Farmers and contractors drive mowers, tedders and similar implements from the tractor's power take-off (PTO). They need a guarded PTO drive shaft with built-in overload protection. It turns while the implement rises, falls and trails through corners. When a crop plug or a stone stalls the implement, the drive must give way and then take up again by itself, so that the driver stays in the seat. Clothing and hands must not reach a turning shaft. One person fits it, in gloves, in mud, and it stays outdoors all year.

Both ends fit 1 3/8 inch six-spline stubs to ISO 500 type 1: 34.9 mm outside, 28 mm root, teeth 8.7 mm wide, with a locking groove about 29.4 mm across. The implement has its own input shield.

The maker is a driveline firm. In house or through regular suppliers it can cast, forge, machine, broach, grind, weld, heat-treat, press powder, stamp, form wire, roll tube, mould and extrude plastics, plate and paint. It has no bench for drawing tube.

| Target | Value |
|---|---|
| Yearly volume | 50,000 |
| Rated duty | 460 N m at 540 rpm |
| Overload protection | holds 460 N m; passes at most 680 N m, greased or nearly dry |
| Joint angle, each end | 15° in steady work, 40° briefly |
| Closed length overall | at most 950 mm |
| Extension | at least 200 mm, with a third of the sliding members engaged |
| Mass | at most 15 kg |
| Turning parts outside the guard | within 135 mm diameter |
| Guard | stands still; reaches past the middle of each joint |
| Guard restraint | holds 350 N; gives way below 800 N, before the guard tears |
| Force to release an end | at most 70 N, one hand |

**Design reasoning**

**What loads the shaft**

The rated 460 N m at 540 rpm is 26 kW. The steel must also survive the highest torque that the overload device lets through, so that device sets the worst case. The 40° turn matters as much, because it decides how close the turning parts may come to the guard and to each other.

**Two cross joints and a sliding middle**

A plain universal joint at each end takes the angles. One joint at 15° makes the speed swing by about 7 % (1/cos 15° − cos 15°). The second joint cancels this if the angles are equal and the inner forks lie in one plane, so the sliding pair must go together in one phase only.

I use bought needle cups, 27 mm across on a 74.6 mm span. At 460 N m each cup carries 460 / 0.053 = 8.7 kN. Circlips hold the cups, and crossed drillings bring grease to all four from one nipple.

**Sliding members that cannot be put together wrongly**

Square tubes would go together in four positions, two of them out of phase. I choose three-cornered tubes with one blunter corner, which fit one way only.

A solid inner bar of the same outline would add about 580 mm² of steel over 447 mm, or 2 kg, and take the shaft past 15 kg. So both members are tubes with 4 mm walls. The inner one is the weaker: 460,000 / (2 × 791 × 4) = 73 MPa in shear.

With no drawing bench, the tubes are rolled from S355 strip and seam-welded down the wide flank. The inner tube's wide flank is sunk by 1.4 mm, which leaves 1.7 mm for the two weld beads. The other flanks slide with 0.3 mm a side. Each tube is driven into a broached socket in its yoke and held by an 8 mm roll pin, placed clear of the seam.

**Giving way and taking up again**

A shear bolt sends the driver out with a spanner. A friction clutch resets itself, but its torque follows friction one for one: half as much friction again gives half as much torque again. A ratchet with sloping flanks is less sensitive, and its clicking tells the driver to stop.

Six flat pawls sit in lengthwise slots of the hub and are pushed out into grooves of a drum. Three nested spring pairs under each pawl give 18 × 629 N = 11.3 kN in all. The flanks stand 45° from the radius. With greased friction of 0.08 the pawls start to lift at 11.3 kN / (tan(45° − 4.6°) − 0.08) × 36.7 mm, the lever of the slanting flank force, or about 540 N m. The pawls' noses are rounded to 4 mm and the grooves' edges to 3 mm, so a pawl sinks only 0.2 mm before it rolls off the edge and the torque falls. By then the springs push with 11.9 kN, and I estimate full slip at 560 N m.

Nearly dry, at 0.12, the same sum gives about 630 N m to lift, and 11.9 kN / (tan(45° − 6.8°) − 0.12) × 36.9 mm, or about 660 N m, to slip. Well-run-in flanks at 0.05 lift at about 480 N m. Two pairs behind flanks at 35° would save 18 mm and 0.9 kg, but they would lift at 460 N m when well run in and slip at 725 nearly dry, 45 over the limit. The room left is only 3 to 4 % at either end, so the 18 pairs together must keep within 3 % of their force, and whether slip stays below 680 must be tested. A nipple feeds grease to a channel round the hub, and old grease leaves by a hole in the drum's floor. The other parts must stand 725 N m, which isn't yet worked out for the yokes, crosses and hub.

The pawls are pressed and sintered. Four legs reach down between the springs, so each pawl is guided over 9.9 mm and stays upright. The springs hold the pawls on their flanks, so the flanks need no grinding after hardening.

**Getting a 101 mm drum through 40°**

The drum sits on the implement side of the joint. The tractor end's cone has a rim 67.5 mm in inner radius that reaches 16 mm past the cross. At 40° it leaves 67.5 cos 40° − 16 sin 40° = 41 mm for a drum of 50.5 mm radius, so it cannot serve here. The implement end gets a shorter, wider bell, 152 mm across, reaching 2 mm past the cross. That leaves 5.5 mm at 40°.

The drum's plate lies 43 mm from the cross, because the facing ear tips reach about 41 mm at 40°. The plate belongs to the clutch yoke. Its 9 mm skirt centres the drum and puts the weld away from the part of the plate that the ears flex. Yoke and drum are 16MnCr5, which can be welded and then case-hardened as one.

**Locking on the stub**

A spring-loaded pin crosses each splined bore and lies in the stub's groove. Pressing it 10 mm brings its thin shank over the spline tooth. The stainless spring gives about 3.5 N/mm with 5 mm of preload, so the force rises from 17 to 52 N. A shoulder and a washer end the travel, and the pin stays captive.

**A guard that stands still**

Each tube yoke turns in a split acetal ring that sits in a groove. A polypropylene cone catches on the ring and carries an HDPE guard tube. The tubes are 68 and 62 mm outside with 2 mm walls, so they nest with 1 mm a side, and the smaller clears the steel by 2.3 mm. At full extension they still overlap by 90 mm. A chain holds each cone through an S-hook, which is meant to open before the plastic eye tears.

**Processes at 50,000 a year**

- Yokes, crosses and the clutch hub are drop-forged, which asks for draft, round corners and stock on the fits. Splines and sockets are broached right through.
- Cones and rings are moulded, with even walls and side cores for the windows. Guard tubes are extruded, sawn and pierced.
- The drum is turned from tube and broached, so its grooves run right through. Push pins are cold-headed, springs coiled, S-hooks bent from wire and the thrust washer stamped.
- Cups, circlips, nipples, roll pins, nuts, pin washers, chains with their snap hooks, the O-ring and the sealing disc are bought.

**Order of assembly**

Drum and clutch yoke are welded, hardened and painted first. The hub receives its plug, O-ring, springs and pawls, and is pressed into the drum through a tapered sleeve; a washer and circlip close the mouth. The hub's push pin follows; the tractor yoke's goes in once its half of the shaft is built. Each cross is tilted into its tube yoke and cupped, and the end yoke is hooked over the other two journals. Then come tube, roll pin, bearing ring and guard. Last, the halves slide together and the S-hooks are closed.

**Check against the brief**

- Rated torque: the tubes see 73 MPa in plain shear, and 115 at 725 N m, against about 205 at yield. How far the flanks' pressure bends their walls at full extension has to be worked out before release. The life of the needle cups at 15° is to be tested. The drum's seam sees an estimated 52 MPa with the plate's bending, to be tested. Slipping tires it: I estimate 12 hours of slip in all.
- Overload: not shown. The sums above leave 3 to 4 % on assumed friction, and 0.1 mm of pawl height takes 2.5 %, so springs and pawls must be matched by measured force. Well-run-in pawls start to lift at about 480 N m against 460, and I estimate that they slip at 500. Nearly dry they slip at about 660 N m against 680. Both ends, the greased 560 N m and taking up again at 540 rpm are to be tested.
- Angle: met. At 40° the drum clears its cone by about 5 mm with the guard's play taken up, and the ear tips clear its plate by 2 mm. At the tractor end I estimate that the yokes touch only at 46°.
- Closed length: met, 875 mm of 950.
- Extension: met, 230 mm against 200, with 150 of 447 mm engaged. Nothing stops the halves from being pulled apart beyond that.
- Mass: met as drawn, about 14.5 kg of 15, to be weighed.
- Turning parts outside the guard: met, 120 mm of 135, over the drum's grease nipple.
- Guard: it stands still once both chains are hooked on. Its reach is met, by 16 mm at the tractor and 2 mm at the implement, of which play can take 1 mm. The implement end's ear tips stand 18.5 mm out of the cone, so the implement's shield must overlap it and cover the drum. The buyer has yet to confirm this, and a shield over the tractor yoke.
- Guard restraint: to be tested; I expect it to hold 400 N and open near 650 N.
- Release force: met with a clean pin, about 52 N of 70 at the end of the stroke.
- Fitting and weather: not proven; the pins need a trial in gloves and mud, and the shaft one outdoors.
- Stubs: the splines are drawn with 0.1 mm of play on the outside diameter and 0.05 mm on the teeth; tolerances for both must be set.
- Volume: the processes suit 50,000 a year; capacity is not worked out, and the shaft not costed.

design.py (build123d, millimetres) builds the pieces and their assembly, and ends with product, the parts list, where each made piece names the folder of its shop programs. Its other words: bodies: what moves as one, the first standing still; joins: how the copies of a body hold; joints: a tree, each at 0 in the pose drawn; stops: copies that meet at the end of a range; followers: pushed along until they touch; springs: their two ends; order: each copy with the way it comes from, and how far; show: about six seconds of the product at work; part_of: the larger machine; yearly: how many are made in a year; spec: the ratings, loads, sizes and flows of such a product; tolerances: datums, sizes and fits that matter, by piece. Part 1 of 2:

FILE: design.py
"""Guarded PTO drive shaft, series 4, with a radial pin torque limiter."""

import functools
import math

from build123d import *


# Every yoke has the middle of its cross at the origin, its hub along +x and its ears on y.
# Cones, rings and guard tubes are measured along x from the rim of a full-length cone.

LENGTH = 636  # rim to rim of two full-length cones
INSET = 16  # a cross lies so far inside such a cone
ROLL = 130  # of the tubes about their axis
TRACTOR_SWING, TRACTOR_NOD = 41, 1  # about the tube yoke's ears, and about the end yoke's
CLUTCH_SWING, CLUTCH_NOD = -24.35, -2
HUB_ROLL = -50  # of the clutch hub in its drum
EYE_ROLL = 40  # of the chain eyes, from the top
CLOSING, STROKE = 2, 230  # telescope: left to close, and out to a third of overlap
WORK_ANGLE, CLUTCH_LIMIT = 15, 46.1  # in steady work; and where the drum meets its cone

# Six-spline bore for the 1 3/8 inch stub, ISO 500 type 1
SPLINES, SPLINE_D, SPLINE_BORE, SPLINE_W = 6, 35, 29.7, 8.75
MOUTH_D, MOUTH_DEEP = 38, 2.6
HUB_R, END_BEVEL = 25, 1

# Push pin: it lies in the ring groove of the ISO 500 stub
PIN_BACK, PIN_Z = 23, 22  # from the hub's end, and from its axis
PIN_BORE, PIN_D, PIN_THICK = 14, 13.8, 22
SHANK_BORE, SHANK_D, STUD_D, STUD_L = 8.3, 8, 6, 10.5  # the stud takes washer and nut
PIN_STEP, PIN_WALL, PIN_STROKE = 5, 8.5, 10  # shoulder and spring seat, from the middle
SEAT_D, THUMB_D = 13.5, 21
KEY_AF, KEY_DEEP = 5, 4  # a hex key holds the pin while its nut is tightened
PIN_SPRING = dict(wire=1.2, outer=12.5, active_coils=3.6, free_length=24, fitted_length=19)
NUT_AF, NUT_HEX, NUT_H = 10, 5.2, 7  # ISO 7040 M6, tightened to 3 N m
BUTTON_D, BUTTON_BORE, BUTTON_T = 18, 6.4, 1.6  # ISO 7093 washer, clamped on the shank's shoulder: it seats the spring and ends the stroke
BUTTON_AT = PIN_WALL + PIN_SPRING["fitted_length"]
BUTTON_STOP = BUTTON_AT - PIN_STROKE

# Cross kit, series 4
CUP_D, SPAN = 27, 74.6
EAR_BORE, EAR_BAND = CUP_D - 0.03, 0.012  # the cups are pressed in
CUP_L, CUP_FLOOR, SEAL_L, SEAL_D, SEAL_SQUEEZE = 17, 4.25, 2.5, 25, 0.5
JOURNAL_D, JOURNAL_CHAMFER, JOURNAL_PLAY, ROOT_R, ARM_D = 17, 1.5, 0.05, 1.2, 21
JOURNAL_END = SPAN / 2 - CUP_FLOOR - JOURNAL_PLAY
SEAL_FOOT = SPAN / 2 - CUP_L - SEAL_L
SHOULDER = SEAL_FOOT + SEAL_SQUEEZE
CROSS_R, CROSS_FRONT, CROSS_BACK = 16, 15, 12
GREASE_D, NIPPLE_THREAD, NIPPLE_SHANK, NIPPLE_TAP = 4, 6, 5.5, 8
NIPPLE_TURNS = (225, 180)  # each points where a grease gun gets in past its cone
CUP_CLIP = dict(t=1.2, groove=28.4, lug=4.7, b=2.9, hole=2, gap=5.5)  # DIN 472 27 x 1.2
CUP_SLOT = 1.3

# Forks
DRAFT, STOCK, EDGE_R = 6, 1.5, 2.5
END_DRAFT, END_STOCK = 3.5, 3.8  # on ends that are faced, at the parting
EAR_R, EAR_GAP, EAR_LEAN, CROTCH, CROTCH_R = 20.5, 23, 4, 44, 14  # the ears back the cups over their needles
FLARE_AT, FLARE, FLARE_R = 4, 25, 8  # the ears' tips open out, so that the cross can be swung in
EAR_TIP = [(-26, 36), (-13, 43)]

# Tractor yoke
TRACTOR_L, SPLINE_FROM = 109, 36
TRACTOR_BELL = [*EAR_TIP, (20, 43), (50, 38), (70, HUB_R)]
TRACTOR_SIDE = [(50, 23), (75, 30), (120, 30)]
BOSS_L = 37
BOSS = [(-32, 24), (-37, 11), (-24, 0), (24.8, 0), (21.5, 30)]  # seen from the hub's end
BOSS_CROWN = (-8, 35.5)
POCKET_L, SPRING_POCKET, BARREL_POCKET, BARREL_FLOOR, BARREL_R = 21.5, -9, (-3.5, 15.5), 27, 10

# Tube yokes and profile tubes
YOKE_L, YOKE_R, YOKE_HUB = 110, 32, 58
TUBE_BELL = [*EAR_TIP, (32, 43), (56, YOKE_R + STOCK)]
TUBE_SIDE = [(28, 22.5), (58, 38), (120, 38)]
OUTER_FLAT, OUTER_WALL, INNER_FLAT, INNER_WALL = 19.5, 4, 15.2, 4  # axis to flank
CORNERS = (5.5, 7.2)  # a corner's radius is so much less than the flank's distance; the blunt one sets the phase
DISH, DISH_W, DISH_R = 12, 10, 6  # the inner tube's wide flank slopes in to a sunken flat, which leaves room for both tubes' weld beads
SOCKET_PLAY, SOCKET_LEAD = 0.05, (8, 4.5)  # the tube is driven in; the lead-in is so wide and deep
TUBE_FROM = 45
TUBE_L = LENGTH - 2 * INSET - YOKE_L - TUBE_FROM - CLOSING
ROLL_PIN_AT, ROLL_PIN_D, ROLL_PIN_L = 84, 8, 60
ROLL_PIN_TURN = -30  # through a narrow flank and the corner opposite, clear of the seam
GROOVE_D, GROOVE_PLAY = 60, 0.25

# Torque limiter
DRUM_FACE, SEAM, BAND_TO, DRUM_END = 43, 58, 61, 121  # the inner yoke's ears pass in front of the face; the seam lies clear of the plate, which flexes
BAND_R, DRUM_R = 50.5, 50
CLUTCH_BELL = [(-26, 36), (-13, 42.5), (52, 47.5)]
CLUTCH_SIDE = [(32, 22.5), (70, 34)]
DRUM_FLOOR, SPIGOT_R, SPIGOT_PLAY, PURGE_D = 49, 47, 0.05, 4  # old grease leaves by the purge hole, on the axis
EAR_ROOT_R, SKIRT_ROOT_R = 3, 1.2  # where ears and skirt leave the plate
RATCHET_R, MOUTH_AT, MOUTH_R, RATCHET_LEAD = 42.5, 105, 45, (1.7, 1)  # the pawls' lead-in is so long and deep
HUB_FROM, FLANGE_TO, HUB_END = 50, 111, 162
BARREL_PLAY, FLANGE_PLAY, END_PLAY, THRUST_R = 0.2, 0.15, 0.2, 31
CHANNEL_W, CHANNEL_R = 4.15, 40.5  # takes grease round the barrel to all the pawls
ORING_BORE, ORING_CORD, ORING_SLOT = 87, 2, 2.65
WASHER_D, WASHER_BORE, WASHER_T = 89.6, 72, 1.5
DRUM_CLIP = dict(t=3, groove=93.5, lug=8.6, b=7.6, hole=3.5, gap=11)  # DIN 472 90 x 3
DRUM_SLOT = 3.15
WASHER_AT = FLANGE_TO + END_PLAY
CLIP_AT = WASHER_AT + WASHER_T
NIPPLE_SEAT, NIPPLE_SPOT = 49.5, 12
LEAD_IN = (2, 0.7)  # long and deep, wherever the O-ring enters the bore
PLUG_D, PLUG_T, PLUG_GRIP, PLUG_SEAT = 36, 2, 0.08, 2.5  # DIN 470
LUG_R, COLLAR_L = 11.5, 17
COLLAR = [(0, 24), (16, 24), (26.5, 11), (26.5, -3), (18, -15), (0, -15)]

# Pawls: greased, they start to lift at 540 N m and slip at 560
PAWLS, PAWL_AT, ROW_PITCH, SLOT_W, SLOT_FLOOR, POCKET_FLOOR = 6, 78, 18, 17, 29, 19
PAWL_W, PAWL_SEAT, PAWL_TIP, CROWN_W, FLANK, VENT_D = 16.8, 37.5, 43.8, 11.6, 45, 4
PAWL_FOOT, LEG_W, LEG_GAP, LEG_R = 31.5, 8, 6, 1.5  # four legs reach down between the springs
NOSE_R, LAND_R, TIP_PLAY, RAMP_L, RAMP = 4, 3, 0.3, 4, 25
PAWL_SPRING = dict(wire=3, outer=16.4, active_coils=3.1, free_length=22.4, fitted_length=PAWL_SEAT - POCKET_FLOOR)
INNER_SPRING = dict(PAWL_SPRING, wire=1.9, outer=9.8, active_coils=6, free_length=22.9)  # wound the other way

# Guard
WALL, NECK_WALL = 2.5, 3.2
RIM_R, BELL_END, BELL_R = 70, 76, 67
CUT_BACK, WIDE_RIM_R, RIM_BEVEL = 14, 76, 1.5  # the inner cone's bell is shorter and wider, so that the drum runs clear of it at 45 degrees
OUTER_MOUTH = [(0, RIM_R), (0, RIM_R - WALL)]  # over the rim, from outside to inside
INNER_MOUTH = [(CUT_BACK, WIDE_RIM_R), (CUT_BACK, WIDE_RIM_R - WALL + RIM_BEVEL), (CUT_BACK + RIM_BEVEL, WIDE_RIM_R - WALL)]
CREST, CREST_R, RECESS_R, RECESS = 90, 59, 56, 85
TAPER_R, LIP, LIP_R, NECK_END = 48, 130, 43, 154
RIBS, RIB_T, RIB_END = 15, 2.2, 119
CATCHES, WINDOW_AT, WINDOW_R, WINDOW_W = 3, 102.5, 44.5, 8
EYE_AT, EYE_Z, EYE_D, EYE_T, EYE_BAR = 136, 41.5, 6, 5.4, 5
OUTER_GUARD_D, INNER_GUARD_D, GUARD_WALL, GUARD_L = 68, 62, 2, 348
NECK_PLAY, PEGS, PEG_AT, PEG_W, PEG_L, PEG_GRIP = 0.2, 6, 140, 8, 6, 1.4
PEG_HOLE, PEG_HOLE_AT, PEG_PLAY = 10, 143, 0.3
THROAT, LEDGE = RECESS - WALL, LIP - WALL
RING_FOOT, RING_AT, RING_FACE, RING_RIM = 117, 119.5, 123, 2.8  # its foot runs in the groove
RING_PLAY, SKIN_PLAY, LEDGE_PLAY = 0.25, 0.15, 0.2  # to the groove, to the cone's wall and to its ledge
KEY_FROM, KEY_R, KEY_T, RING_SPLIT, FUNNEL_W = 100, 38, 2.2, 2.8, 20  # a key under the eye enters the ring's split
GREASE_AT, GREASE_SEAT, GREASE_SHANK, GREASE_BOSS, GREASE_PILOT, DUCT_D = 120.5, 54, 12, 11, 5, 2.5  # opposite the eye
BRIDGE_W = 14  # shuts the recess behind the grease boss, where the mould could not draw
CATCH_T, CATCH_W, CATCH_TAPER, BARB_R, BARB_W, BARB_L = 2, 16, 4, 45.8, 6.6, 4
CATCH_PLAY = 0.8  # a barb swings forward as it is bent in
GATE_FLAT = 41.3  # keeps the scar of the gate clear of the cone
BARB_AT = WINDOW_AT + CATCH_PLAY
GREASE_PLACE = Rot(180, 0, 0) * Pos(GREASE_AT, 0, GREASE_SEAT)

# Chains
HOOK_WIRE, HOOK_R, HOOK_SPAN, HOOK_TAIL, HOOK_LEAN = 3, 6, 24, 6, 36
LINK_D, LINK_P, LINK_W, LINK_PLAY = 2.5, 24, 10, 0.05  # DIN 5685 C
BUNCH = [(-12, -3), (28, 22), (-50, -33), (-74, 83), (-85, 76), (83, 55), (-84, -81), (67, 75), (-85, -83), (-65, -1), (-84, 61), (81, 45), (64, 74)]  # two bends at each link
SNAP_L, SNAP_WIRE, SNAP_WIDE, SNAP_EYE, SNAP_LOW, SNAP_TIP = 40, 4, 20, 6, 6.6, 22  # DIN 5299 C

FAR = 160  # beyond any forging
UP, DOWN = (Align.CENTER, Align.CENTER, Align.MIN), (Align.CENTER, Align.CENTER, Align.MAX)


def tan(degrees):
    return math.tan(math.radians(degrees))


def turned(outline, axis=Axis.X, blend=0):
    """A body of revolution from (x, radius) corners, or (radius, z) about z; blend rounds the corners off the axis."""
    with BuildPart() as body:
        with BuildSketch(Plane.XY if axis == Axis.X else Plane.XZ) as half:
            Polygon(*outline, align=None)
            if blend:
                fillet([v for v in half.vertices() if v.Y > 0], blend)
        revolve(axis=axis)
    return body.part


def sleeve(start, end, inner, outer):
    return turned([(start, inner), (end, inner), (end, outer), (start, outer)])


def creases(body):
    """The edges at which two faces meet at a sharp angle."""
    normals = {}
    for face in body.faces():
        for edge in face.edges():
            normals.setdefault(edge, []).append(face.normal_at(edge @ 0.5))
    return [edge for edge, n in normals.items() if len(n) == 2 and n[0].get_angle(n[1]) > 20]


def spline_outline():
    """Corners of the six grooves, with one groove on top."""
    half = SPLINE_W / 2
    tooth = [(half, 12), *[(y, math.sqrt(SPLINE_D**2 / 4 - y * y)) for y in (half, half / 2, 0, -half / 2, -half)], (-half, 12)]
    return [tuple(Vector(p).rotate(Axis.Z, 360 * k / SPLINES))[:2] for k in range(SPLINES) for p in tooth]


def spline_bore(start, end):
    with BuildPart() as bore:
        add(turned([(start, 0), (start, SPLINE_BORE / 2), (end - MOUTH_DEEP, SPLINE_BORE / 2), (end, MOUTH_D / 2), (end, 0)]))
        with BuildSketch(Plane.YZ.offset(start)):
            Polygon(*spline_outline(), align=None)
        extrude(amount=end - start)
    return bore.part


def faced_end(end):
    """What is turned off the end of a splined hub."""
    return turned([(end - END_BEVEL, HUB_R), (end, HUB_R - END_BEVEL), (end, 0), (FAR, 0), (FAR, HUB_R + 5), (end - END_BEVEL, HUB_R + 5)])


def pin_place(hub_end, side):
    """The push pin's z axis points to its nut, on the given side."""
    return Location((hub_end - PIN_BACK, 0, PIN_Z), (-90 * side, 0, 0))


def pin_bore():
    steps = [(PIN_BORE, -40, PIN_STEP), (SHANK_BORE, PIN_STEP, PIN_WALL), (SEAT_D, PIN_WALL, BUTTON_STOP), (THUMB_D, BUTTON_STOP, 45)]
    return turned([(0, -40), *[(d / 2, z) for d, *ends in steps for z in ends], (0, 45)], Axis.Z)


def ear_bores():
    groove = SPAN / 2 + CUP_CLIP["t"] - CUP_SLOT / 2
    with BuildPart() as bores:
        with Locations(Plane.XZ):
            Cylinder(EAR_BORE / 2, FAR)
            with Locations((0, 0, groove), (0, 0, -groove)):
                Cylinder(CUP_CLIP["groove"] / 2, CUP_SLOT)
    return bores.part


def fork(bell, side, crotch):
    """Two forged ears on a round body: its outline, its upper edge seen along the ears, and the depth of the gap."""
    with BuildPart() as body:
        with BuildSketch() as half:
            Polygon((bell[0][0], 0), *bell, (bell[-1][0], 0), align=None)
            fillet([v for v in half.vertices() if bell[0][0] < v.X < bell[-1][0]], 20)
        revolve(axis=Axis.X)
        with BuildSketch(Plane.XZ):
            with BuildLine():
                edge = FilletPolyline((-1, EAR_R), *side, radius=25)
                Line(edge @ 1, (side[-1][0], 0))
                TangentArc(edge @ 0, (-EAR_R, 0), tangent=-(edge % 0))
                mirror(about=Plane.XZ)
            make_face()
        extrude(amount=60, both=True, mode=Mode.INTERSECT)
        with BuildSketch() as gap:
            face = [(x, EAR_GAP - x * tan(EAR_LEAN) + flare) for x, flare in ((-30, (30 - FLARE_AT) * tan(FLARE)), (-FLARE_AT, 0), (crotch, 0))]
            Polygon(*[(x, -y) for x, y in face], *face[::-1], align=None)
            fillet(gap.vertices().group_by(Axis.X)[1], FLARE_R)
            fillet(gap.vertices().group_by(Axis.X)[-1], CROTCH_R)
        extrude(amount=45, both=True, taper=-DRAFT, mode=Mode.SUBTRACT)
        fillet([edge for edge in creases(body.part) if edge.center().X < YOKE_L], EDGE_R)
    return body.part


def drafted(start, end, draft=DRAFT):
    """What lies between two walls across x that lean in from the parting at z = 0."""
    with BuildPart() as slab:
        with BuildSketch(Plane.XZ), Locations(((start + end) / 2, 0)):
            Trapezoid(end - start, 50, 90 - draft, align=(Align.CENTER, Align.MIN))
            mirror(about=Plane.XZ)
        extrude(amount=60, both=True)
    return slab.part


@functools.cache
def tractor_yoke_forging():
    middle = TRACTOR_L - PIN_BACK
    with BuildPart() as boss:
        with BuildSketch(Plane.YZ.offset(middle)):
            with BuildLine():
                Polyline(*BOSS)
                ThreePointArc(BOSS[-1], BOSS_CROWN, BOSS[0])
            make_face()
        extrude(amount=BOSS_L, both=True)
        add(drafted(middle - BOSS_L / 2, middle + BOSS_L / 2), mode=Mode.INTERSECT)
        fillet([e for e in creases(boss.part) if e.center().Z > 1], 1.5)
    with BuildPart() as pockets:
        for left, right, floor in ((-50, SPRING_POCKET, PIN_Z), (*BARREL_POCKET, BARREL_FLOOR)):
            with BuildSketch(Plane.XY.offset(floor)), Locations((middle, (left + right) / 2)):
                RectangleRounded(POCKET_L, right - left, 3)
            extrude(amount=15, taper=-DRAFT)
            fillet(pockets.edges(Select.LAST).group_by(Axis.Z)[0], 2)
        with Locations(pin_place(TRACTOR_L, 1) * Pos(0, 0, SPRING_POCKET + 2)):
            Cylinder(BARREL_R, 30, align=UP, mode=Mode.SUBTRACT)
    with BuildPart() as yoke:
        add(fork([*TRACTOR_BELL, (TRACTOR_L + 8, HUB_R)], TRACTOR_SIDE, CROTCH))
        add(drafted(-30, TRACTOR_L + END_STOCK, END_DRAFT), mode=Mode.INTERSECT)
        add(boss.part)
        add(pockets.part, mode=Mode.SUBTRACT)
    return yoke.part


def make_tractor_yoke():
    with BuildPart() as yoke:
        add(tractor_yoke_forging())
        add(faced_end(TRACTOR_L), mode=Mode.SUBTRACT)
        add(spline_bore(SPLINE_FROM, TRACTOR_L), mode=Mode.SUBTRACT)
        add(ear_bores(), mode=Mode.SUBTRACT)
        add(pin_place(TRACTOR_L, -1) * pin_bore(), mode=Mode.SUBTRACT)
    return yoke.part


def profile(flat, dish=0):
    """The three-cornered section with its flanks so far from the axis: the blunt corner on +x, the wide flank on -x."""
    blunt, sharp = CORNERS
    corner = Vector(-sharp, sharp * tan(60)) + Vector((flat - sharp) / math.cos(math.radians(60 + dish / 2)), 0).rotate(Axis.Z, 120 + dish / 2)
    corners = [(corner.X, -corner.Y), (2 * flat, 0), (corner.X, corner.Y)]
    sunk = [(corner.X + (corner.Y - DISH_W / 2) * tan(dish), side * DISH_W / 2) for side in (1, -1) if dish]
    with BuildSketch() as section:
        Polygon(*corners, *sunk, align=None)
        for point, radius in zip(corners + sunk, (flat - sharp, flat - blunt, flat - sharp, DISH_R, DISH_R)):
            fillet(section.vertices().sort_by_distance(point)[0], radius)
    return section.sketch


@functools.cache
def tube_yoke_forging():
    with BuildPart() as yoke:
        add(fork([*TUBE_BELL, (YOKE_L + 8, YOKE_R + STOCK)], TUBE_SIDE, CROTCH))
        add(drafted(-30, YOKE_L + END_STOCK, END_DRAFT), mode=Mode.INTERSECT)
    return yoke.part


GROOVE = (RING_FOOT - GROOVE_PLAY - INSET, RING_FACE + GROOVE_PLAY - INSET)
ROLL_PIN_PLACE = Location((ROLL_PIN_AT, 0, 0), (ROLL_PIN_TURN, 0, 0))
YOKE_HUB_LINE = [(YOKE_L, YOKE_R - 1.5), (YOKE_L - 1.5, YOKE_R), (YOKE_HUB, YOKE_R), (YOKE_HUB - 10, YOKE_R + 10)]


def socket_mouth(flat):
    return [(YOKE_L, flat + SOCKET_LEAD[0]), (YOKE_L - SOCKET_LEAD[1], flat - 0.1)]


def tube_yoke(flat):
    """The socket is broached right through, between the ears."""
    with BuildPart() as yoke:
        add(tube_yoke_forging())
        add(turned([(YOKE_L - SOCKET_LEAD[1], 0), *socket_mouth(flat)[::-1], *YOKE_HUB_LINE, (FAR, YOKE_R + 10), (FAR, 0)]), mode=Mode.SUBTRACT)
        add(sleeve(*GROOVE, GROOVE_D / 2, 40), mode=Mode.SUBTRACT)
        with BuildSketch(Plane.YZ):
            add(profile(flat + SOCKET_PLAY))
        extrude(amount=FAR, both=True, mode=Mode.SUBTRACT)
        add(ear_bores(), mode=Mode.SUBTRACT)
        with Locations(ROLL_PIN_PLACE):
            Cylinder(ROLL_PIN_D / 2, ROLL_PIN_L + 20, mode=Mode.SUBTRACT)
    return yoke.part


def make_outer_yoke():
    return tube_yoke(OUTER_FLAT)


def make_inner_yoke():
    return tube_yoke(INNER_FLAT)


def profile_tube(flat, wall, dish):
    with BuildPart() as tube:
        with BuildSketch(Plane.YZ):
            add(profile(flat, dish))
            offset(amount=-wall, mode=Mode.SUBTRACT)
        extrude(amount=TUBE_L)
        with Locations(Pos(-TUBE_FROM, 0, 0) * ROLL_PIN_PLACE):
            Cylinder(ROLL_PIN_D / 2, ROLL_PIN_L + 20, mode=Mode.SUBTRACT)
    return tube.part


def make_outer_tube():
    return profile_tube(OUTER_FLAT, OUTER_WALL, 0)


def make_inner_tube():
    return profile_tube(INNER_FLAT, INNER_WALL, DISH)


@functools.cache
def cross_forging():
    tip = JOURNAL_END + STOCK + 1
    with BuildPart() as arms:
        Cylinder(ARM_D / 2, 2 * tip + 2)
        add(Rot(0, 90, 0) * drafted(-tip, tip), mode=Mode.INTERSECT)
    with BuildPart() as cross:
        add(turned([(-CROSS_BACK, 0), (-CROSS_BACK, 10), (0, CROSS_R), (CROSS_FRONT, 9), (CROSS_FRONT, 0)], blend=2))
        with Locations(Rot(0, 0, 0), Rot(90, 0, 0)):
            add(arms.part)
    return cross.part


def make_cross():
    r = JOURNAL_D / 2
    with BuildPart() as waste:
        with BuildSketch(Plane.XZ) as half:
            Polygon((0, JOURNAL_END), (r - JOURNAL_CHAMFER, JOURNAL_END), (r, JOURNAL_END - JOURNAL_CHAMFER), (r, SHOULDER), (SEAL_D / 2, SHOULDER), (SEAL_D / 2, SPAN), (0, SPAN), align=None)
            fillet(half.vertices().sort_by_distance((r, SHOULDER, 0))[0], ROOT_R)
        revolve(axis=Axis.Z)
    with BuildPart() as cross:
        add(cross_forging())
        with Locations(*[Rot(90 * k, 0, 0) for k in range(4)]):
            add(waste.part, mode=Mode.SUBTRACT)
        with Locations(Rot(0, 0, 0), Rot(90, 0, 0)):  # grease ways to the four cups
            Cylinder(GREASE_D / 2, SPAN, mode=Mode.SUBTRACT)
        add(turned([(-1.5, 0), (0, 2.5), (CROSS_FRONT - NIPPLE_TAP, 2.5), (CROSS_FRONT - NIPPLE_TAP, NIPPLE_THREAD / 2), (CROSS_FRONT, NIPPLE_THREAD / 2), (CROSS_FRONT, 0)]), mode=Mode.SUBTRACT)
    return cross.part


def make_needle_cup():
    """A bought unit; its bore is the circle inside the needles."""
    r, top, bore = CUP_D / 2, SPAN / 2, JOURNAL_D / 2 + 0.02
    return turned([(0, top), (r - 0.5, top), (r, top - 0.5), (r, top - CUP_L + 1), (r - 0.4, top - CUP_L), (bore, top - CUP_L), (bore, top - CUP_FLOOR), (0, top - CUP_FLOOR)], Axis.Z)

def make_cup_seal():
    """Drawn free: the shoulder of the cross squeezes it by a fifth."""
    lip, mouth = JOURNAL_D / 2, SEAL_FOOT + SEAL_L
    return turned([(lip, SHOULDER + ROOT_R), (lip + ROOT_R, SEAL_FOOT), (ARM_D / 2, SEAL_FOOT), (SEAL_D / 2, SEAL_FOOT + 1), (SEAL_D / 2, mouth), (lip, mouth)], Axis.Z)

def circlip(t, groove, lug, b, hole, gap):
    outer = groove / 2
    reach, across = outer - lug + hole, gap / 2 + hole
    turn = math.asin(across / reach)
    with BuildPart() as ring:
        with BuildSketch() as flat:
            Circle(outer + b)
            with Locations((0, -0.2 * b)):
                Circle(outer - 0.8 * b, mode=Mode.SUBTRACT)
            with Locations(Rot(0, 0, math.degrees(turn)) * Pos(-gap / 4, -outer)):
                Rectangle(2 * hole + gap / 2, 2 * lug)
            mirror(about=Plane.YZ)
            Circle(outer, mode=Mode.INTERSECT)
            Rectangle(gap, groove, align=(Align.CENTER, Align.MAX), mode=Mode.SUBTRACT)
            fillet(flat.vertices(), 0.2 * b)
            with Locations(*[(side * across, -reach * math.cos(turn)) for side in (-1, 1)]):
                Circle(hole / 2, mode=Mode.SUBTRACT)
        extrude(amount=t)
    return ring.part


def make_cup_circlip():
    return circlip(**CUP_CLIP)


def make_drum_circlip():
    return circlip(**DRUM_CLIP)


def nipple(flats, body, lean, root, out, shank=NIPPLE_SHANK):
    """DIN 71412, M6."""
    with BuildPart() as part:
        Cylinder(NIPPLE_THREAD / 2, shank, align=DOWN)
        with BuildSketch():
            RegularPolygon(flats / 2, 6, major_radius=False, rotation=30)
        extrude(amount=body)
        with Locations(Location((0, 0, root), (0, lean, 0))):
            add(turned([(0, 0), (3, 0), (3, out + 0.1), (2.45, out + 1.4), (2.45, out + 2.8), (3.25, out + 3.8), (3.25, out + 4.9), (1.6, out + 7.5), (0, out + 7.5)], Axis.Z))
        with Locations((0, 0, -shank)):
            Cylinder(1.25, shank + root, align=UP, mode=Mode.SUBTRACT)
    return part.part


def make_cross_nipple():
    return nipple(9, 8, 45, 4.5, 5)


def make_drum_nipple():
    return nipple(7, 3, 0, 3, 0)


def make_guard_nipple():
    return nipple(7, 3, 0, 3, 0, GREASE_SHANK)


def make_roll_pin():
    with BuildPart() as pin:
        Cylinder(ROLL_PIN_D / 2, ROLL_PIN_L)
        chamfer(pin.edges().filter_by(GeomType.CIRCLE), 0.7)
        Cylinder(ROLL_PIN_D / 2 - 1.5, ROLL_PIN_L, mode=Mode.SUBTRACT)
        with Locations((ROLL_PIN_D / 2, 0, 0)):
            Box(ROLL_PIN_D, 1, ROLL_PIN_L, mode=Mode.SUBTRACT)
    return pin.part


PIN_END, PIN_TIP = PIN_STEP - PIN_THICK, BUTTON_AT + STUD_L
PIN_HEAD = [(0, PIN_END), (4, PIN_END), (PIN_D / 2, PIN_END + 1.5), (PIN_D / 2, PIN_STEP - 0.5), (PIN_D / 2 - 0.5, PIN_STEP), (SHANK_D / 2, PIN_STEP)]


def make_push_pin():
    with BuildPart() as pin:
        add(turned([*PIN_HEAD, (SHANK_D / 2, BUTTON_AT), (STUD_D / 2, BUTTON_AT), (STUD_D / 2, PIN_TIP), (0, PIN_TIP)], Axis.Z))
        with BuildSketch(Plane.XY.offset(PIN_END)):
            RegularPolygon(KEY_AF / 2, 6, major_radius=False)
        extrude(amount=KEY_DEEP, mode=Mode.SUBTRACT)
    return pin.part


def washer(d, bore, thickness):
    with BuildPart() as ring:
        Cylinder(d / 2, thickness, align=UP)
        Cylinder(bore / 2, thickness, align=UP, mode=Mode.SUBTRACT)
    return ring.part


def make_pin_washer():
    return washer(BUTTON_D, BUTTON_BORE, BUTTON_T)


def make_lock_nut():
    with BuildPart() as nut:
        with BuildSketch():
            RegularPolygon(NUT_AF / 2, 6, major_radius=False)
        extrude(amount=NUT_H)
        r = NUT_AF / 2
        add(turned([(STUD_D / 2, 0), (r, 0), (r + 0.8, 0.6), (r + 0.8, NUT_HEX - 0.6), (r - 0.3, NUT_HEX), (r - 1, NUT_H), (STUD_D / 2, NUT_H)], Axis.Z), mode=Mode.INTERSECT)
    return nut.part


def coil(wire, outer, fitted_length, **_):
    return washer(outer, outer - 2 * wire, fitted_length)


def make_pin_spring():
    return coil(**PIN_SPRING)


def make_pawl_spring():
    return coil(**PAWL_SPRING)


def make_inner_pawl_spring():
    return coil(**INNER_SPRING)


PAWL_ANGLES = [360 * (k + 0.5) / PAWLS for k in range(PAWLS)]  # over the ridges of the spline
ROWS = (-ROW_PITCH, 0, ROW_PITCH)
GAPS = (-ROW_PITCH / 2, ROW_PITCH / 2)  # between the rows, for the pawls' legs
PAWL_L = 2 * ROW_PITCH + PAWL_W


def flank(side, rise):
    """A point on a pawl's flank, so far above its crown."""
    return side * (CROWN_W / 2 - rise * tan(FLANK)), PAWL_TIP + rise


def make_pawl():
    """A flat cam with a vent over each spring, a ramp at each end and four legs that keep it upright in its slot, built at its height in the hub."""
    _, shoulder = foot = flank(1, (CROWN_W - PAWL_W + 0.4) / 2 / tan(FLANK))
    with BuildPart() as legs:
        with BuildSketch(Plane.XZ) as side:
            Polygon((0, PAWL_FOOT), (LEG_W / 2, PAWL_FOOT), (LEG_W / 2, PAWL_SEAT), (LEG_W, PAWL_SEAT), (0, shoulder), align=None)
            fillet(side.vertices().sort_by_distance((LEG_W / 2, PAWL_SEAT, 0))[0], LEG_R)
            mirror(about=Plane.YZ)
        extrude(amount=PAWL_W / 2, both=True)
        with BuildSketch():
            Rectangle(LEG_W, LEG_GAP)
            with Locations(*[(x, 0) for x in GAPS]):
                Circle(SLOT_W / 2)
        extrude(amount=MOUTH_R, mode=Mode.SUBTRACT)
    with BuildPart() as pawl:
        with BuildSketch(Plane.YZ) as section:
            Polygon((0, PAWL_SEAT), (PAWL_W, PAWL_SEAT), (PAWL_W, shoulder), foot, flank(1, 0), (0, PAWL_TIP), align=None)
            fillet(section.vertices().sort_by_distance(flank(1, 0))[0], NOSE_R)
            mirror(about=Plane.YZ)
        extrude(amount=PAWL_L, both=True)
        with BuildSketch():
            SlotOverall(PAWL_L, PAWL_W)
            with Locations(*[(x, 0) for x in ROWS]):
                Circle(VENT_D / 2, mode=Mode.SUBTRACT)
        extrude(amount=MOUTH_R, mode=Mode.INTERSECT)
        with BuildSketch(Plane.XZ), Locations((0, PAWL_TIP + 1)):
            Trapezoid(PAWL_L - 2 * RAMP_L + 18 / tan(RAMP), 10, RAMP, align=(Align.CENTER, Align.MAX))
        extrude(amount=PAWL_W, both=True, mode=Mode.INTERSECT)
        with Locations(*[(x, 0, 0) for x in GAPS]):
            add(legs.part)
    return pawl.part


def ratchet_section():
    """The drum's bore with its grooves, whose flanks lie on the pawls' flanks."""
    with BuildSketch() as bore:
        Circle(RATCHET_R)
        with PolarLocations(0, PAWLS, HUB_ROLL + PAWL_ANGLES[0]):
            Polygon(flank(1, -4), flank(1, TIP_PLAY), flank(-1, TIP_PLAY), flank(-1, -4), align=None)
        fillet(bore.vertices(), LAND_R)
    return bore.sketch


@functools.cache
def clutch_yoke_forging():
    lip, floor = SEAM + STOCK, DRUM_FLOOR + STOCK
    skirt = [(lip, BAND_R + STOCK), (lip, SPIGOT_R - STOCK), (floor, SPIGOT_R - 2 * STOCK)]
    ears, waist = fork(CLUTCH_BELL, CLUTCH_SIDE, DRUM_FACE + 1), DRUM_FACE - 2 * EAR_ROOT_R
    with BuildPart() as yoke:
        add(ears & sleeve(waist, DRUM_FLOOR, 0, BAND_R))
        add(turned([(DRUM_FACE, 0), (DRUM_FACE, 40), (DRUM_FACE + 3, BAND_R + 3), *skirt, (floor, 0)], blend=2))
        split(bisect_by=Plane.XY)
        fillet([edge for edge in creases(yoke.part) if edge.center().Z > 1 and edge.center().X > waist + 1], EAR_ROOT_R)
        mirror(about=Plane.XY)
        add(ears & sleeve(-FAR, waist, 0, BAND_R))
    return yoke.part


RECESS_LINE = [(SEAM, SPIGOT_R + 0.5), (SEAM - 0.5, SPIGOT_R), (DRUM_FLOOR, SPIGOT_R)]


def make_clutch_yoke():
    """Its plate is the floor of the drum, with a skirt that centres the drum and is welded to it."""
    with BuildPart() as yoke:
        add(clutch_yoke_forging())
        add(rounded([(DRUM_FLOOR, 0), (*RECESS_LINE[-1], SKIRT_ROOT_R), *RECESS_LINE[-2::-1], (SEAM, BAND_R), (DRUM_FACE, BAND_R), (DRUM_FACE, FAR), (FAR, FAR), (FAR, 0)]), mode=Mode.SUBTRACT)
        add(sleeve(0, SEAM, 0, PURGE_D / 2), mode=Mode.SUBTRACT)
        add(ear_bores(), mode=Mode.SUBTRACT)
    return yoke.part


DRUM_FROM = DRUM_FLOOR + 0.3
DRUM_LINE = [(DRUM_END, DRUM_R - 2), (DRUM_END - 2, DRUM_R), (BAND_TO + BAND_R - DRUM_R, DRUM_R), (BAND_TO, BAND_R)]
SPIGOT_LINE = [(DRUM_FROM, SPIGOT_R - SPIGOT_PLAY - END_BEVEL), (DRUM_FROM + END_BEVEL, SPIGOT_R - SPIGOT_PLAY), (SEAM, SPIGOT_R - SPIGOT_PLAY), (SEAM, BAND_R)]
DRUM_BORE = [(DRUM_END, MOUTH_R + LEAD_IN[1]), (DRUM_END - LEAD_IN[0], MOUTH_R), (MOUTH_AT, MOUTH_R),
             (MOUTH_AT, RATCHET_R + RATCHET_LEAD[1]), (MOUTH_AT - RATCHET_LEAD[0], RATCHET_R)]
DRUM_GROOVE = CLIP_AT + DRUM_CLIP["t"] - DRUM_SLOT
GROOVE_LEAD = [(DRUM_GROOVE, MOUTH_R + LEAD_IN[1]), (DRUM_GROOVE - LEAD_IN[0], MOUTH_R)]
NIPPLE_ROLL = HUB_ROLL + 4 * 360 / PAWLS  # between two grooves, over the barrel's channel
NIPPLE_PLACE = Rot(NIPPLE_ROLL, 0, 0) * Pos(PAWL_AT, 0, NIPPLE_SEAT)


def make_clutch_housing():
    """The drum: an open sleeve, with six grooves broached through it and a seat for the grease nipple."""
    with BuildPart() as housing:
        add(turned([*DRUM_LINE, *SPIGOT_LINE[::-1], (DRUM_FROM, RATCHET_R - 1), (DRUM_BORE[-1][0] - RATCHET_LEAD[0], RATCHET_R - 1), *DRUM_BORE[-2::-1]]))
        with BuildSketch(Plane.YZ):
            add(ratchet_section())
        extrude(amount=DRUM_END, mode=Mode.SUBTRACT)
        add(sleeve(DRUM_GROOVE, DRUM_GROOVE + DRUM_SLOT, 30, DRUM_CLIP["groove"] / 2), mode=Mode.SUBTRACT)
        add(turned([(DRUM_GROOVE, 0), *GROOVE_LEAD, (GROOVE_LEAD[1][0], 0)]), mode=Mode.SUBTRACT)
        with Locations(NIPPLE_PLACE):
            Cylinder(NIPPLE_SPOT / 2, 5, align=UP, mode=Mode.SUBTRACT)
            Cylinder(NIPPLE_THREAD / 2, 28, mode=Mode.SUBTRACT)
    return housing.part


@functools.cache
def clutch_hub_forging():
    """Parted through the pin boss, at y = 0."""
    middle, r, turn = HUB_END - PIN_BACK, MOUTH_R + STOCK, Rot(90, 0, 0)
    with BuildPart() as lug:
        with BuildSketch(Plane.XZ), Locations((middle, PIN_Z - LUG_R / 2)):
            SlotCenterToCenter(LUG_R, 2 * LUG_R + 2 * BUTTON_STOP * tan(DRAFT), rotation=90)
        extrude(amount=BUTTON_STOP, both=True, taper=DRAFT)
        fillet(lug.edges().group_by(Axis.Y)[0] + lug.edges().group_by(Axis.Y)[-1], 1.5)
    with BuildPart() as collar:
        with BuildSketch(Plane.YZ.offset(middle)):
            Polygon(*COLLAR, align=None)
            mirror(about=Plane.YZ)
        extrude(amount=COLLAR_L, both=True)
        add(turn * drafted(middle - COLLAR_L / 2, middle + COLLAR_L / 2), mode=Mode.INTERSECT)
    with BuildPart() as hub:
        for start, end, radius in ((HUB_FROM, FLANGE_TO, r), (FLANGE_TO, HUB_END, HUB_R)):
            add(sleeve(start - 8, end + 8, 0, radius) & turn * drafted(start - END_STOCK, end + END_STOCK, END_DRAFT))
        fillet([e for e in hub.edges() if FLANGE_TO < e.center().X < FLANGE_TO + 8 and abs(math.hypot(*tuple(e @ 0.3)[1:]) - HUB_R) < 0.01], 3)
        add([lug.part, collar.part])
    return hub.part


BARREL_R_OUT, FLANGE_R, FLANGE_FROM = RATCHET_R - BARREL_PLAY, MOUTH_R - FLANGE_PLAY, MOUTH_AT + END_PLAY
ORING_AT = (FLANGE_FROM + FLANGE_TO) / 2
BARREL_LINE = [(HUB_FROM, BARREL_R_OUT - 1), (HUB_FROM + 1, BARREL_R_OUT), (FLANGE_FROM, BARREL_R_OUT), (FLANGE_FROM, FLANGE_R), (FLANGE_TO, FLANGE_R)]


def make_clutch_hub():
    """Turns in the drum; its flange lies between the drum's shoulder and the thrust washer."""
    with BuildPart() as slot:
        with BuildSketch(Plane.XY.offset(SLOT_FLOOR)):
            SlotCenterToCenter(2 * ROW_PITCH, SLOT_W)
        extrude(amount=MOUTH_R - SLOT_FLOOR)
        with Locations(*[(x, 0, POCKET_FLOOR) for x in ROWS]):
            Cylinder(SLOT_W / 2, SLOT_FLOOR - POCKET_FLOOR, align=UP)
    with BuildPart() as hub:
        add(clutch_hub_forging())
        add(turned([(0, 0), (HUB_FROM, 0), *BARREL_LINE, (FLANGE_TO, THRUST_R), (FLANGE_TO + 6, THRUST_R), (FLANGE_TO + 6, 50), (0, 50)]), mode=Mode.SUBTRACT)
        add(faced_end(HUB_END), mode=Mode.SUBTRACT)
        add(sleeve(ORING_AT - ORING_SLOT / 2, ORING_AT + ORING_SLOT / 2, ORING_BORE / 2, 50), mode=Mode.SUBTRACT)
        add(spline_bore(HUB_FROM, HUB_END), mode=Mode.SUBTRACT)
        add(sleeve(HUB_FROM, HUB_FROM + PLUG_SEAT, 0, PLUG_D / 2), mode=Mode.SUBTRACT)
        add(pin_place(HUB_END, 1) * pin_bore(), mode=Mode.SUBTRACT)
        with Locations(pin_place(HUB_END, -1) * Pos(0, 0, BUTTON_STOP)):  # spot face round the pin's thick end
            Cylinder(THUMB_D / 2, 20, align=UP, mode=Mode.SUBTRACT)
        add(sleeve(PAWL_AT - CHANNEL_W / 2, PAWL_AT + CHANNEL_W / 2, CHANNEL_R, 50), mode=Mode.SUBTRACT)
        with Locations(*[Location((PAWL_AT, 0, 0), (angle, 0, 0)) for angle in PAWL_ANGLES]):
            add(slot.part, mode=Mode.SUBTRACT)
    return hub.part


def make_core_plug():
    """Shuts the spline bore off from the drum's grease."""  # a domed disc that spreads by 0.5 when it is struck flat; drawn as set
    with BuildPart() as plug:
        Cylinder((PLUG_D + PLUG_GRIP) / 2, PLUG_T, align=UP)
    return plug.part


def make_thrust_washer():
    return washer(WASHER_D, WASHER_BORE, WASHER_T)


def make_o_ring():
    with BuildPart() as ring:
        Torus((ORING_BORE + ORING_CORD) / 2, ORING_CORD / 2)
    return ring.part


def rounded(corners):
    """A body of revolution from (x, radius) or (x, radius, blend) corners."""
    with BuildPart() as body:
        with BuildSketch() as half:
            Polygon(*[c[:2] for c in corners], align=None)
            for x, r, blend in (c for c in corners if len(c) == 3):
                fillet(half.vertices().sort_by_distance((x, r, 0))[0], blend)
        revolve(axis=Axis.X)
    return body.part


def throat(x):
    """The inside radius of a cone's ribbed part."""
    return TAPER_R - WALL + 0.3 + (LIP_R - TAPER_R) * (x - THROAT) / (LEDGE - THROAT)


def cone_room(tube_d, mouth):
    """The inside of a cone, from its rim to the ledge that lies between the bearing ring and the guard tube."""
    hole = tube_d / 2 - GUARD_WALL
    with BuildPart() as room:
        add(rounded([(mouth[0][0], 0), *mouth[1:], (BELL_END, BELL_R - WALL, 12), (CREST - 3.5, CREST_R - 0.3, 0.5), (THROAT, RECESS_R + 1.5, 1), (THROAT, throat(THROAT), 1),
                     (LEDGE, throat(LEDGE), 1), (LEDGE, hole), (LIP, hole - 0.15), (LIP, 0)]))
        with BuildSketch(Plane.YZ.offset(THROAT - 1)), Locations((0, -(TAPER_R + RECESS_R) / 2)):  # cores out the bridge
            RectangleRounded(BRIDGE_W - 2 * WALL, RECESS_R - TAPER_R, 1.5)
        extrude(amount=CREST - RECESS + 1, taper=2)
    return room.part


PEG_ANGLES = [360 * (k + 0.5) / PEGS for k in range(PEGS)]


def peg_plane(tube_d, angle):
    """Upright on the guard tube's skin, at the face of a peg."""
    return Rot(angle, 0, 0) * Pos(PEG_AT, 0, tube_d / 2)


CATCH_ANGLES = [360 * (k + 0.5) / CATCHES for k in range(CATCHES)]


def window(angle):
    """For one catch, with its square edge toward the rim."""
    skew = 90 * round(angle / 90) - angle  # along a side core of the mould instead of the radius
    place = Rot(angle, 0, 0) * Pos(WINDOW_AT + WINDOW_W / 2, 0, WINDOW_R) * Rot(skew, 0, 0)
    with BuildPart() as cutter:
        with BuildSketch(Plane(place).offset(-8)):
            Circle(WINDOW_W / 2)
            Rectangle(WINDOW_W / 2, WINDOW_W, align=(Align.MAX, Align.CENTER))
        extrude(amount=80)
    return cutter.part


def blade(root, thickness, draft=0.7):
    """A radial plate in the xz plane that thins along x with the mould's draft."""
    with BuildPart() as plate:
        with BuildSketch(), Locations(Location((root, 0), -90)):
            Trapezoid(thickness, 65, 90 - draft, align=(Align.CENTER, Align.MIN))
        extrude(amount=RIM_R)
    return plate.part

def cone(tube_d, mouth):
    """A ribbed bell with an eye for the chain, a key and a grease boss for the ring, and pegs in its neck over which the guard tube snaps."""
    bore = tube_d / 2 + NECK_PLAY
    neck = bore + NECK_WALL
    with BuildPart() as rib:
        with BuildSketch(Plane.XZ):
            Polygon((RECESS - 1, TAPER_R - 1), (RIB_END + 2, LIP_R + 0.3), (CREST - 0.3, RECESS_R + 0.5), (RECESS - 1, RECESS_R + 0.5), align=None)
        extrude(amount=RIB_T, both=True)
        add(blade(RECESS - 1, RIB_T), mode=Mode.INTERSECT)
    with BuildPart() as eye:
        top, end = EYE_Z + EYE_D / 2 + EYE_BAR, EYE_AT + EYE_D / 2 + EYE_BAR
        with BuildSketch(Plane.XZ) as lug:
            Polygon((RECESS - 1, neck - 1), (end + 2, neck - 1), (end, top), (RECESS - 1, top + 1), align=None)
            fillet(lug.vertices().sort_by_distance((end, top, 0))[0], 6)
        extrude(amount=EYE_T, both=True)
        add(blade(RECESS - 1, EYE_T, 0.55), mode=Mode.INTERSECT)
    with BuildPart() as bridge:
        with BuildSketch(Plane.XZ):
            Polygon((RECESS - 1, TAPER_R - 2), (CREST + 4, TAPER_R - 2), (CREST - 0.3, RECESS_R + 0.5), (RECESS - 1, RECESS_R + 0.5), align=None)
        extrude(amount=BRIDGE_W, both=True)
        add(blade(RECESS - 1, BRIDGE_W), mode=Mode.INTERSECT)
    with BuildPart() as key:
        with BuildSketch(Plane.XZ):
            Polygon((LEDGE + 1, KEY_R), (LEDGE + 1, throat(LEDGE) + 0.5), (KEY_FROM, throat(KEY_FROM) + 0.5), (KEY_FROM + 1, KEY_R + 0.5), align=None)
        extrude(amount=KEY_T, both=True)
        add(Location((LEDGE + 1, 0, 0), 180) * blade(0, KEY_T), mode=Mode.INTERSECT)
    with BuildPart() as peg:
        with BuildSketch(Plane.XZ):
            Polygon((-2, -PEG_GRIP), (1, -PEG_GRIP), (PEG_L, 0.6), (PEG_L, 1), (-2, 1), align=None)
        extrude(amount=PEG_W / 2, both=True)
        with Locations((PEG_HOLE_AT + PEG_PLAY - PEG_AT, 0, 0)):  # its nose is as round as the tube's hole
            Cylinder(PEG_HOLE / 2, PEG_L, mode=Mode.INTERSECT)
    with BuildPart() as guard:
        add(rounded([(mouth[0][0], 0), mouth[0], (BELL_END + 1, BELL_R, 15), (CREST, CREST_R + 0.5, 1.5), (CREST, RECESS_R, 0.5), (RECESS, RECESS_R - 0.3, 1), (RECESS, TAPER_R, 1),
                     (LIP, LIP_R, 2.5), (LIP, neck + 0.2, 1), (NECK_END, neck - 0.1, 1), (NECK_END, bore + 0.3), (LIP, bore), (LIP, 0)]))
        with Locations(*[Rot(360 * k / RIBS, 0, 0) for k in range(RIBS)]):
            add(rib.part)
        add([eye.part, Rot(180, 0, 0) * bridge.part])
        with Locations(GREASE_PLACE):
            Cone(GREASE_BOSS / 2 + 0.3, GREASE_BOSS / 2, GREASE_SHANK + 1.5, align=DOWN)
            Cone(GREASE_PILOT / 2 - 0.1, GREASE_PILOT / 2 + 0.05, GREASE_SHANK + 2.5, align=DOWN, mode=Mode.SUBTRACT)
        add(cone_room(tube_d, mouth), mode=Mode.SUBTRACT)
        add(key.part)
        add(peg_slots(tube_d), mode=Mode.SUBTRACT)
        with Locations(*[peg_plane(tube_d, angle) for angle in PEG_ANGLES]):
            add(peg.part)
        add([window(angle) for angle in CATCH_ANGLES], mode=Mode.SUBTRACT)
        with Locations(Location((EYE_AT, 0, EYE_Z), (90, 0, 0))):
            Cylinder(EYE_D / 2, 2 * EYE_T, mode=Mode.SUBTRACT)
    return guard.part


def peg_slots(tube_d):
    """Openings in the ledge under the pegs."""
    bore = tube_d / 2 + NECK_PLAY
    with BuildPart() as slots:
        with BuildSketch(*[Plane(peg_plane(tube_d, angle) * Rot(0, -90, 0)) for angle in PEG_ANGLES]), Locations((-2, 0)):
            Rectangle(6, PEG_W + 1)
        extrude(amount=PEG_AT - LEDGE + 1, taper=-3)
        add(turned([(0, 0), (0, bore + 2), (PEG_AT, bore + 0.35), (PEG_AT, 0)]), mode=Mode.INTERSECT)
    return slots.part


def make_outer_cone():
    return cone(OUTER_GUARD_D, OUTER_MOUTH)

def make_inner_cone():
    return cone(INNER_GUARD_D, INNER_MOUTH)


def guard_tube(d):
    with BuildPart() as tube:
        add(sleeve(LIP, LIP + GUARD_L, d / 2 - GUARD_WALL, d / 2))
        with Locations(*[Rot(angle, 0, 0) * Pos(PEG_HOLE_AT, 0, d / 2) for angle in PEG_ANGLES]):
            Cylinder(PEG_HOLE / 2, 4 * GUARD_WALL, mode=Mode.SUBTRACT)
    return tube.part


def make_outer_guard_tube():
    return guard_tube(OUTER_GUARD_D)


def make_inner_guard_tube():
    return guard_tube(INNER_GUARD_D)


def ring_skin(x, under=0):
    return x, throat(x) - SKIN_PLAY - under


def catch_strip():
    """The width of a catch, which narrows from the ring toward the cone's rim."""
    return Location((RING_AT, 0, 0), 180) * blade(0, CATCH_W, CATCH_TAPER)


def grease_duct():
    """From under the cone's nipple to the groove."""
    return GREASE_PLACE * Pos(0, 0, GROOVE_D / 2 - GREASE_SEAT) * turned([(0, 0), (DUCT_D / 2, 0), (DUCT_D / 2 + 0.7, 50), (0, 50)], Axis.Z)


def make_bearing_ring():
    """Split, to spring over the yoke's hub into its groove. A push on the guard goes into its rim; a pull, into the tips of its catches, which it drives outward."""
    bore, end = GROOVE_D / 2 + RING_PLAY, LEDGE - LEDGE_PLAY
    _, rim = ring_skin(end, RING_RIM)
    with BuildPart() as arm:
        add(turned([ring_skin(RING_AT), ring_skin(BARB_AT), ring_skin(BARB_AT, CATCH_T), ring_skin(RING_AT - 2, CATCH_T), ring_skin(RING_AT, CATCH_T + 1)]))
        add(catch_strip(), mode=Mode.INTERSECT)
    with BuildPart() as barb:
        add(turned([ring_skin(BARB_AT, 1), (BARB_AT, BARB_R), (BARB_AT + 1, BARB_R - 0.05), ring_skin(BARB_AT + BARB_L, 0.3), ring_skin(BARB_AT + BARB_L, 1)]))
        add(blade(BARB_AT, BARB_W), mode=Mode.INTERSECT)
    with BuildPart() as pad:  # round the grease duct
        add(turned([(RING_FOOT, bore + 1), (RING_AT, bore + 1), ring_skin(RING_AT, 1), ring_skin(RING_FOOT, 1)]))
        add(Location((RING_AT, 0, 0), 180) * blade(0, 2 * DUCT_D, 2), mode=Mode.INTERSECT)
    with BuildPart() as ring:
        add(turned([(RING_AT, bore), (RING_FACE, bore + 0.05), (RING_FACE, rim - 0.2), (end, rim), ring_skin(end, 0.7), ring_skin(end - 0.7), ring_skin(RING_AT),
                    (RING_AT, bore + 2.6), (RING_FOOT, bore + 2.5), (RING_FOOT, bore + 0.05)]))
        add(Rot(180, 0, 0) * pad.part)
        with BuildSketch():  # the split, with a funnel for the cone's key
            Polygon((RING_FOOT - 1, 0), (LEDGE, 0), (LEDGE, FUNNEL_W / 2), (RING_AT, RING_SPLIT / 2), (RING_FOOT - 1, RING_SPLIT / 2 + 0.1), align=None)
            mirror(about=Plane.XZ)
        extrude(amount=RIM_R, mode=Mode.SUBTRACT)
        with Locations(*[Rot(angle, 0, 0) for angle in CATCH_ANGLES]):
            add([arm.part, barb.part])
        add(grease_duct(), mode=Mode.SUBTRACT)
        with Locations(Location((RING_AT, -GATE_FLAT, 0), 1)):
            Box(20, 2, 20, align=(Align.CENTER, Align.MAX, Align.CENTER), mode=Mode.SUBTRACT)
    return ring.part


HOOK_CROSSING = math.degrees(math.asin(2 * HOOK_R / HOOK_SPAN))
HOOK_WRAP = 180 + 2 * HOOK_CROSSING


def make_s_hook():
    """In the xy plane: the middle of the upper eye at the origin, the lower eye on -y."""
    with BuildPart() as hook:
        with BuildLine():
            upper = CenterArc((0, 0), HOOK_R, -HOOK_CROSSING, HOOK_WRAP)
            lower = CenterArc((0, -HOOK_SPAN), HOOK_R, 180 - HOOK_CROSSING, HOOK_WRAP)
            Line(upper @ 0, lower @ 0)
            for eye in (upper, lower):
                end = Line(eye @ 1, eye @ 1 + (eye % 1) * HOOK_TAIL)
        with BuildSketch(Plane(end @ 1, z_dir=end % 1)):
            Circle(HOOK_WIRE / 2)
        sweep()
    return hook.part


LINK_R = (LINK_W - LINK_D) / 2  # of the wire's middle, round a link's end
LINK_SIDE = LINK_P + LINK_D - 2 * LINK_R


def chain_links():
    """Where each link lies, and last the snap hook: the middle of its near end, running along x in its xy plane."""
    places = [Location()]
    for along, across in BUNCH:
        places.append(places[-1] * Location((LINK_SIDE, 0, 0), along) * Pos(2 * LINK_R - LINK_D - LINK_PLAY, 0, 0) * Rot(90, 0, 0) * Rot(0, 0, across))
    return places


def make_chain():
    with BuildPart() as link:
        with BuildLine():
            FilletPolyline((-LINK_R, LINK_R), (-LINK_R, -LINK_R), (LINK_SIDE + LINK_R, -LINK_R), (LINK_SIDE + LINK_R, LINK_R), radius=LINK_R - 0.001, close=True)
        with BuildSketch(Plane.YZ.offset(LINK_SIDE / 2)), Locations((LINK_R, 0)):
            Circle(LINK_D / 2)
        sweep()
    return Part([place * link.part.solid() for place in chain_links()[:-1]])


SNAP_R = (SNAP_EYE + SNAP_WIRE) / 2


def make_snap_hook():
    big = (SNAP_WIDE - SNAP_WIRE) / 2
    high = SNAP_L - 1.5 * SNAP_WIRE - big
    turn = 180 + 2 * math.degrees(math.atan2(big - SNAP_R, high - SNAP_EYE / 2))
    with BuildPart() as hook:
        with BuildLine(Plane.XZ):
            Line((SNAP_R, SNAP_TIP), (SNAP_R, high))
            top = CenterArc((SNAP_R - big, high), big, 0, turn)
            end = CenterArc((0, SNAP_EYE / 2), SNAP_R, turn, 360 - turn)
            Line(top @ 1, end @ 0)
            Line(end @ 1, (SNAP_R, SNAP_LOW))
        with BuildSketch(Plane((SNAP_R, 0, SNAP_LOW))):
            Circle(SNAP_WIRE / 2)
        sweep()
        with Locations((SNAP_R, 0, SNAP_LOW)):
            Cylinder(SNAP_WIRE / 2 + 0.2, SNAP_TIP - SNAP_LOW, align=UP)
    return hook.part


# Where things lie
def joint(yoke, swing, nod):
    """The places of a cross and of its end yoke, from the tube yoke's."""
    cross = yoke * Rot(0, 180 + swing, 0) * Rot(-90, 0, 0)
    return cross, cross * Rot(0, nod, 0)


SHAFT = Location((0, 0, RIM_R), (0, -math.degrees(math.atan2(WIDE_RIM_R - RIM_R, LENGTH - CUT_BACK)), 0))
OUTER = SHAFT * Location((INSET, 0, 0), (ROLL, 0, 0))
INNER = SHAFT * Location((LENGTH - INSET, 0, 0), (ROLL, 0, 0)) * Rot(0, 180, 0)
CROSS_1, TRACTOR = joint(OUTER, TRACTOR_SWING, TRACTOR_NOD)
CROSS_2, HOUSING = joint(INNER, CLUTCH_SWING, CLUTCH_NOD)
HUB = HOUSING * Rot(HUB_ROLL, 0, 0)
YOKES = [TRACTOR, OUTER, HOUSING, INNER]
EARS = [yoke * Rot(-90 * side, 0, 0) for yoke in YOKES for side in (1, -1)]
PINS = [TRACTOR * pin_place(TRACTOR_L, -1), HUB * pin_place(HUB_END, 1)]
SLOTS = [HUB * Location((PAWL_AT, 0, 0), (angle, 0, 0)) for angle in PAWL_ANGLES]
POCKETS = [slot * Pos(x, 0, POCKET_FLOOR) for slot in SLOTS for x in ROWS]
GUARDS = [SHAFT * Rot(EYE_ROLL, 0, 0), SHAFT * Location((LENGTH, 0, 0), (EYE_ROLL, 0, 0)) * Rot(0, 0, 180)]
ALONG_X = Rot(0, 90, 0)
HOOKS = [Plane((guard * Pos(EYE_AT, 0, EYE_Z + HOOK_R)).position, x_dir=(0, 1, 0), z_dir=(1, 0, 0)).location * Rot(0, 0, -HOOK_LEAN) for guard in GUARDS]
CHAINS = [Plane((hook * Pos(0, -HOOK_SPAN, 0)).position - (0, 0, HOOK_R + LINK_R - (HOOK_WIRE + LINK_D) / 2 - LINK_PLAY), x_dir=(0, 0, -1), z_dir=(0, -1, 0)).location for hook in HOOKS]
SNAPS = [chain * chain_links()[-1] * Plane((-SNAP_EYE / 2 + SNAP_R - LINK_R - (SNAP_WIRE - LINK_D) / 2, 0, 0), x_dir=(0, 1, 0), z_dir=(1, 0, 0)).location for chain in CHAINS]
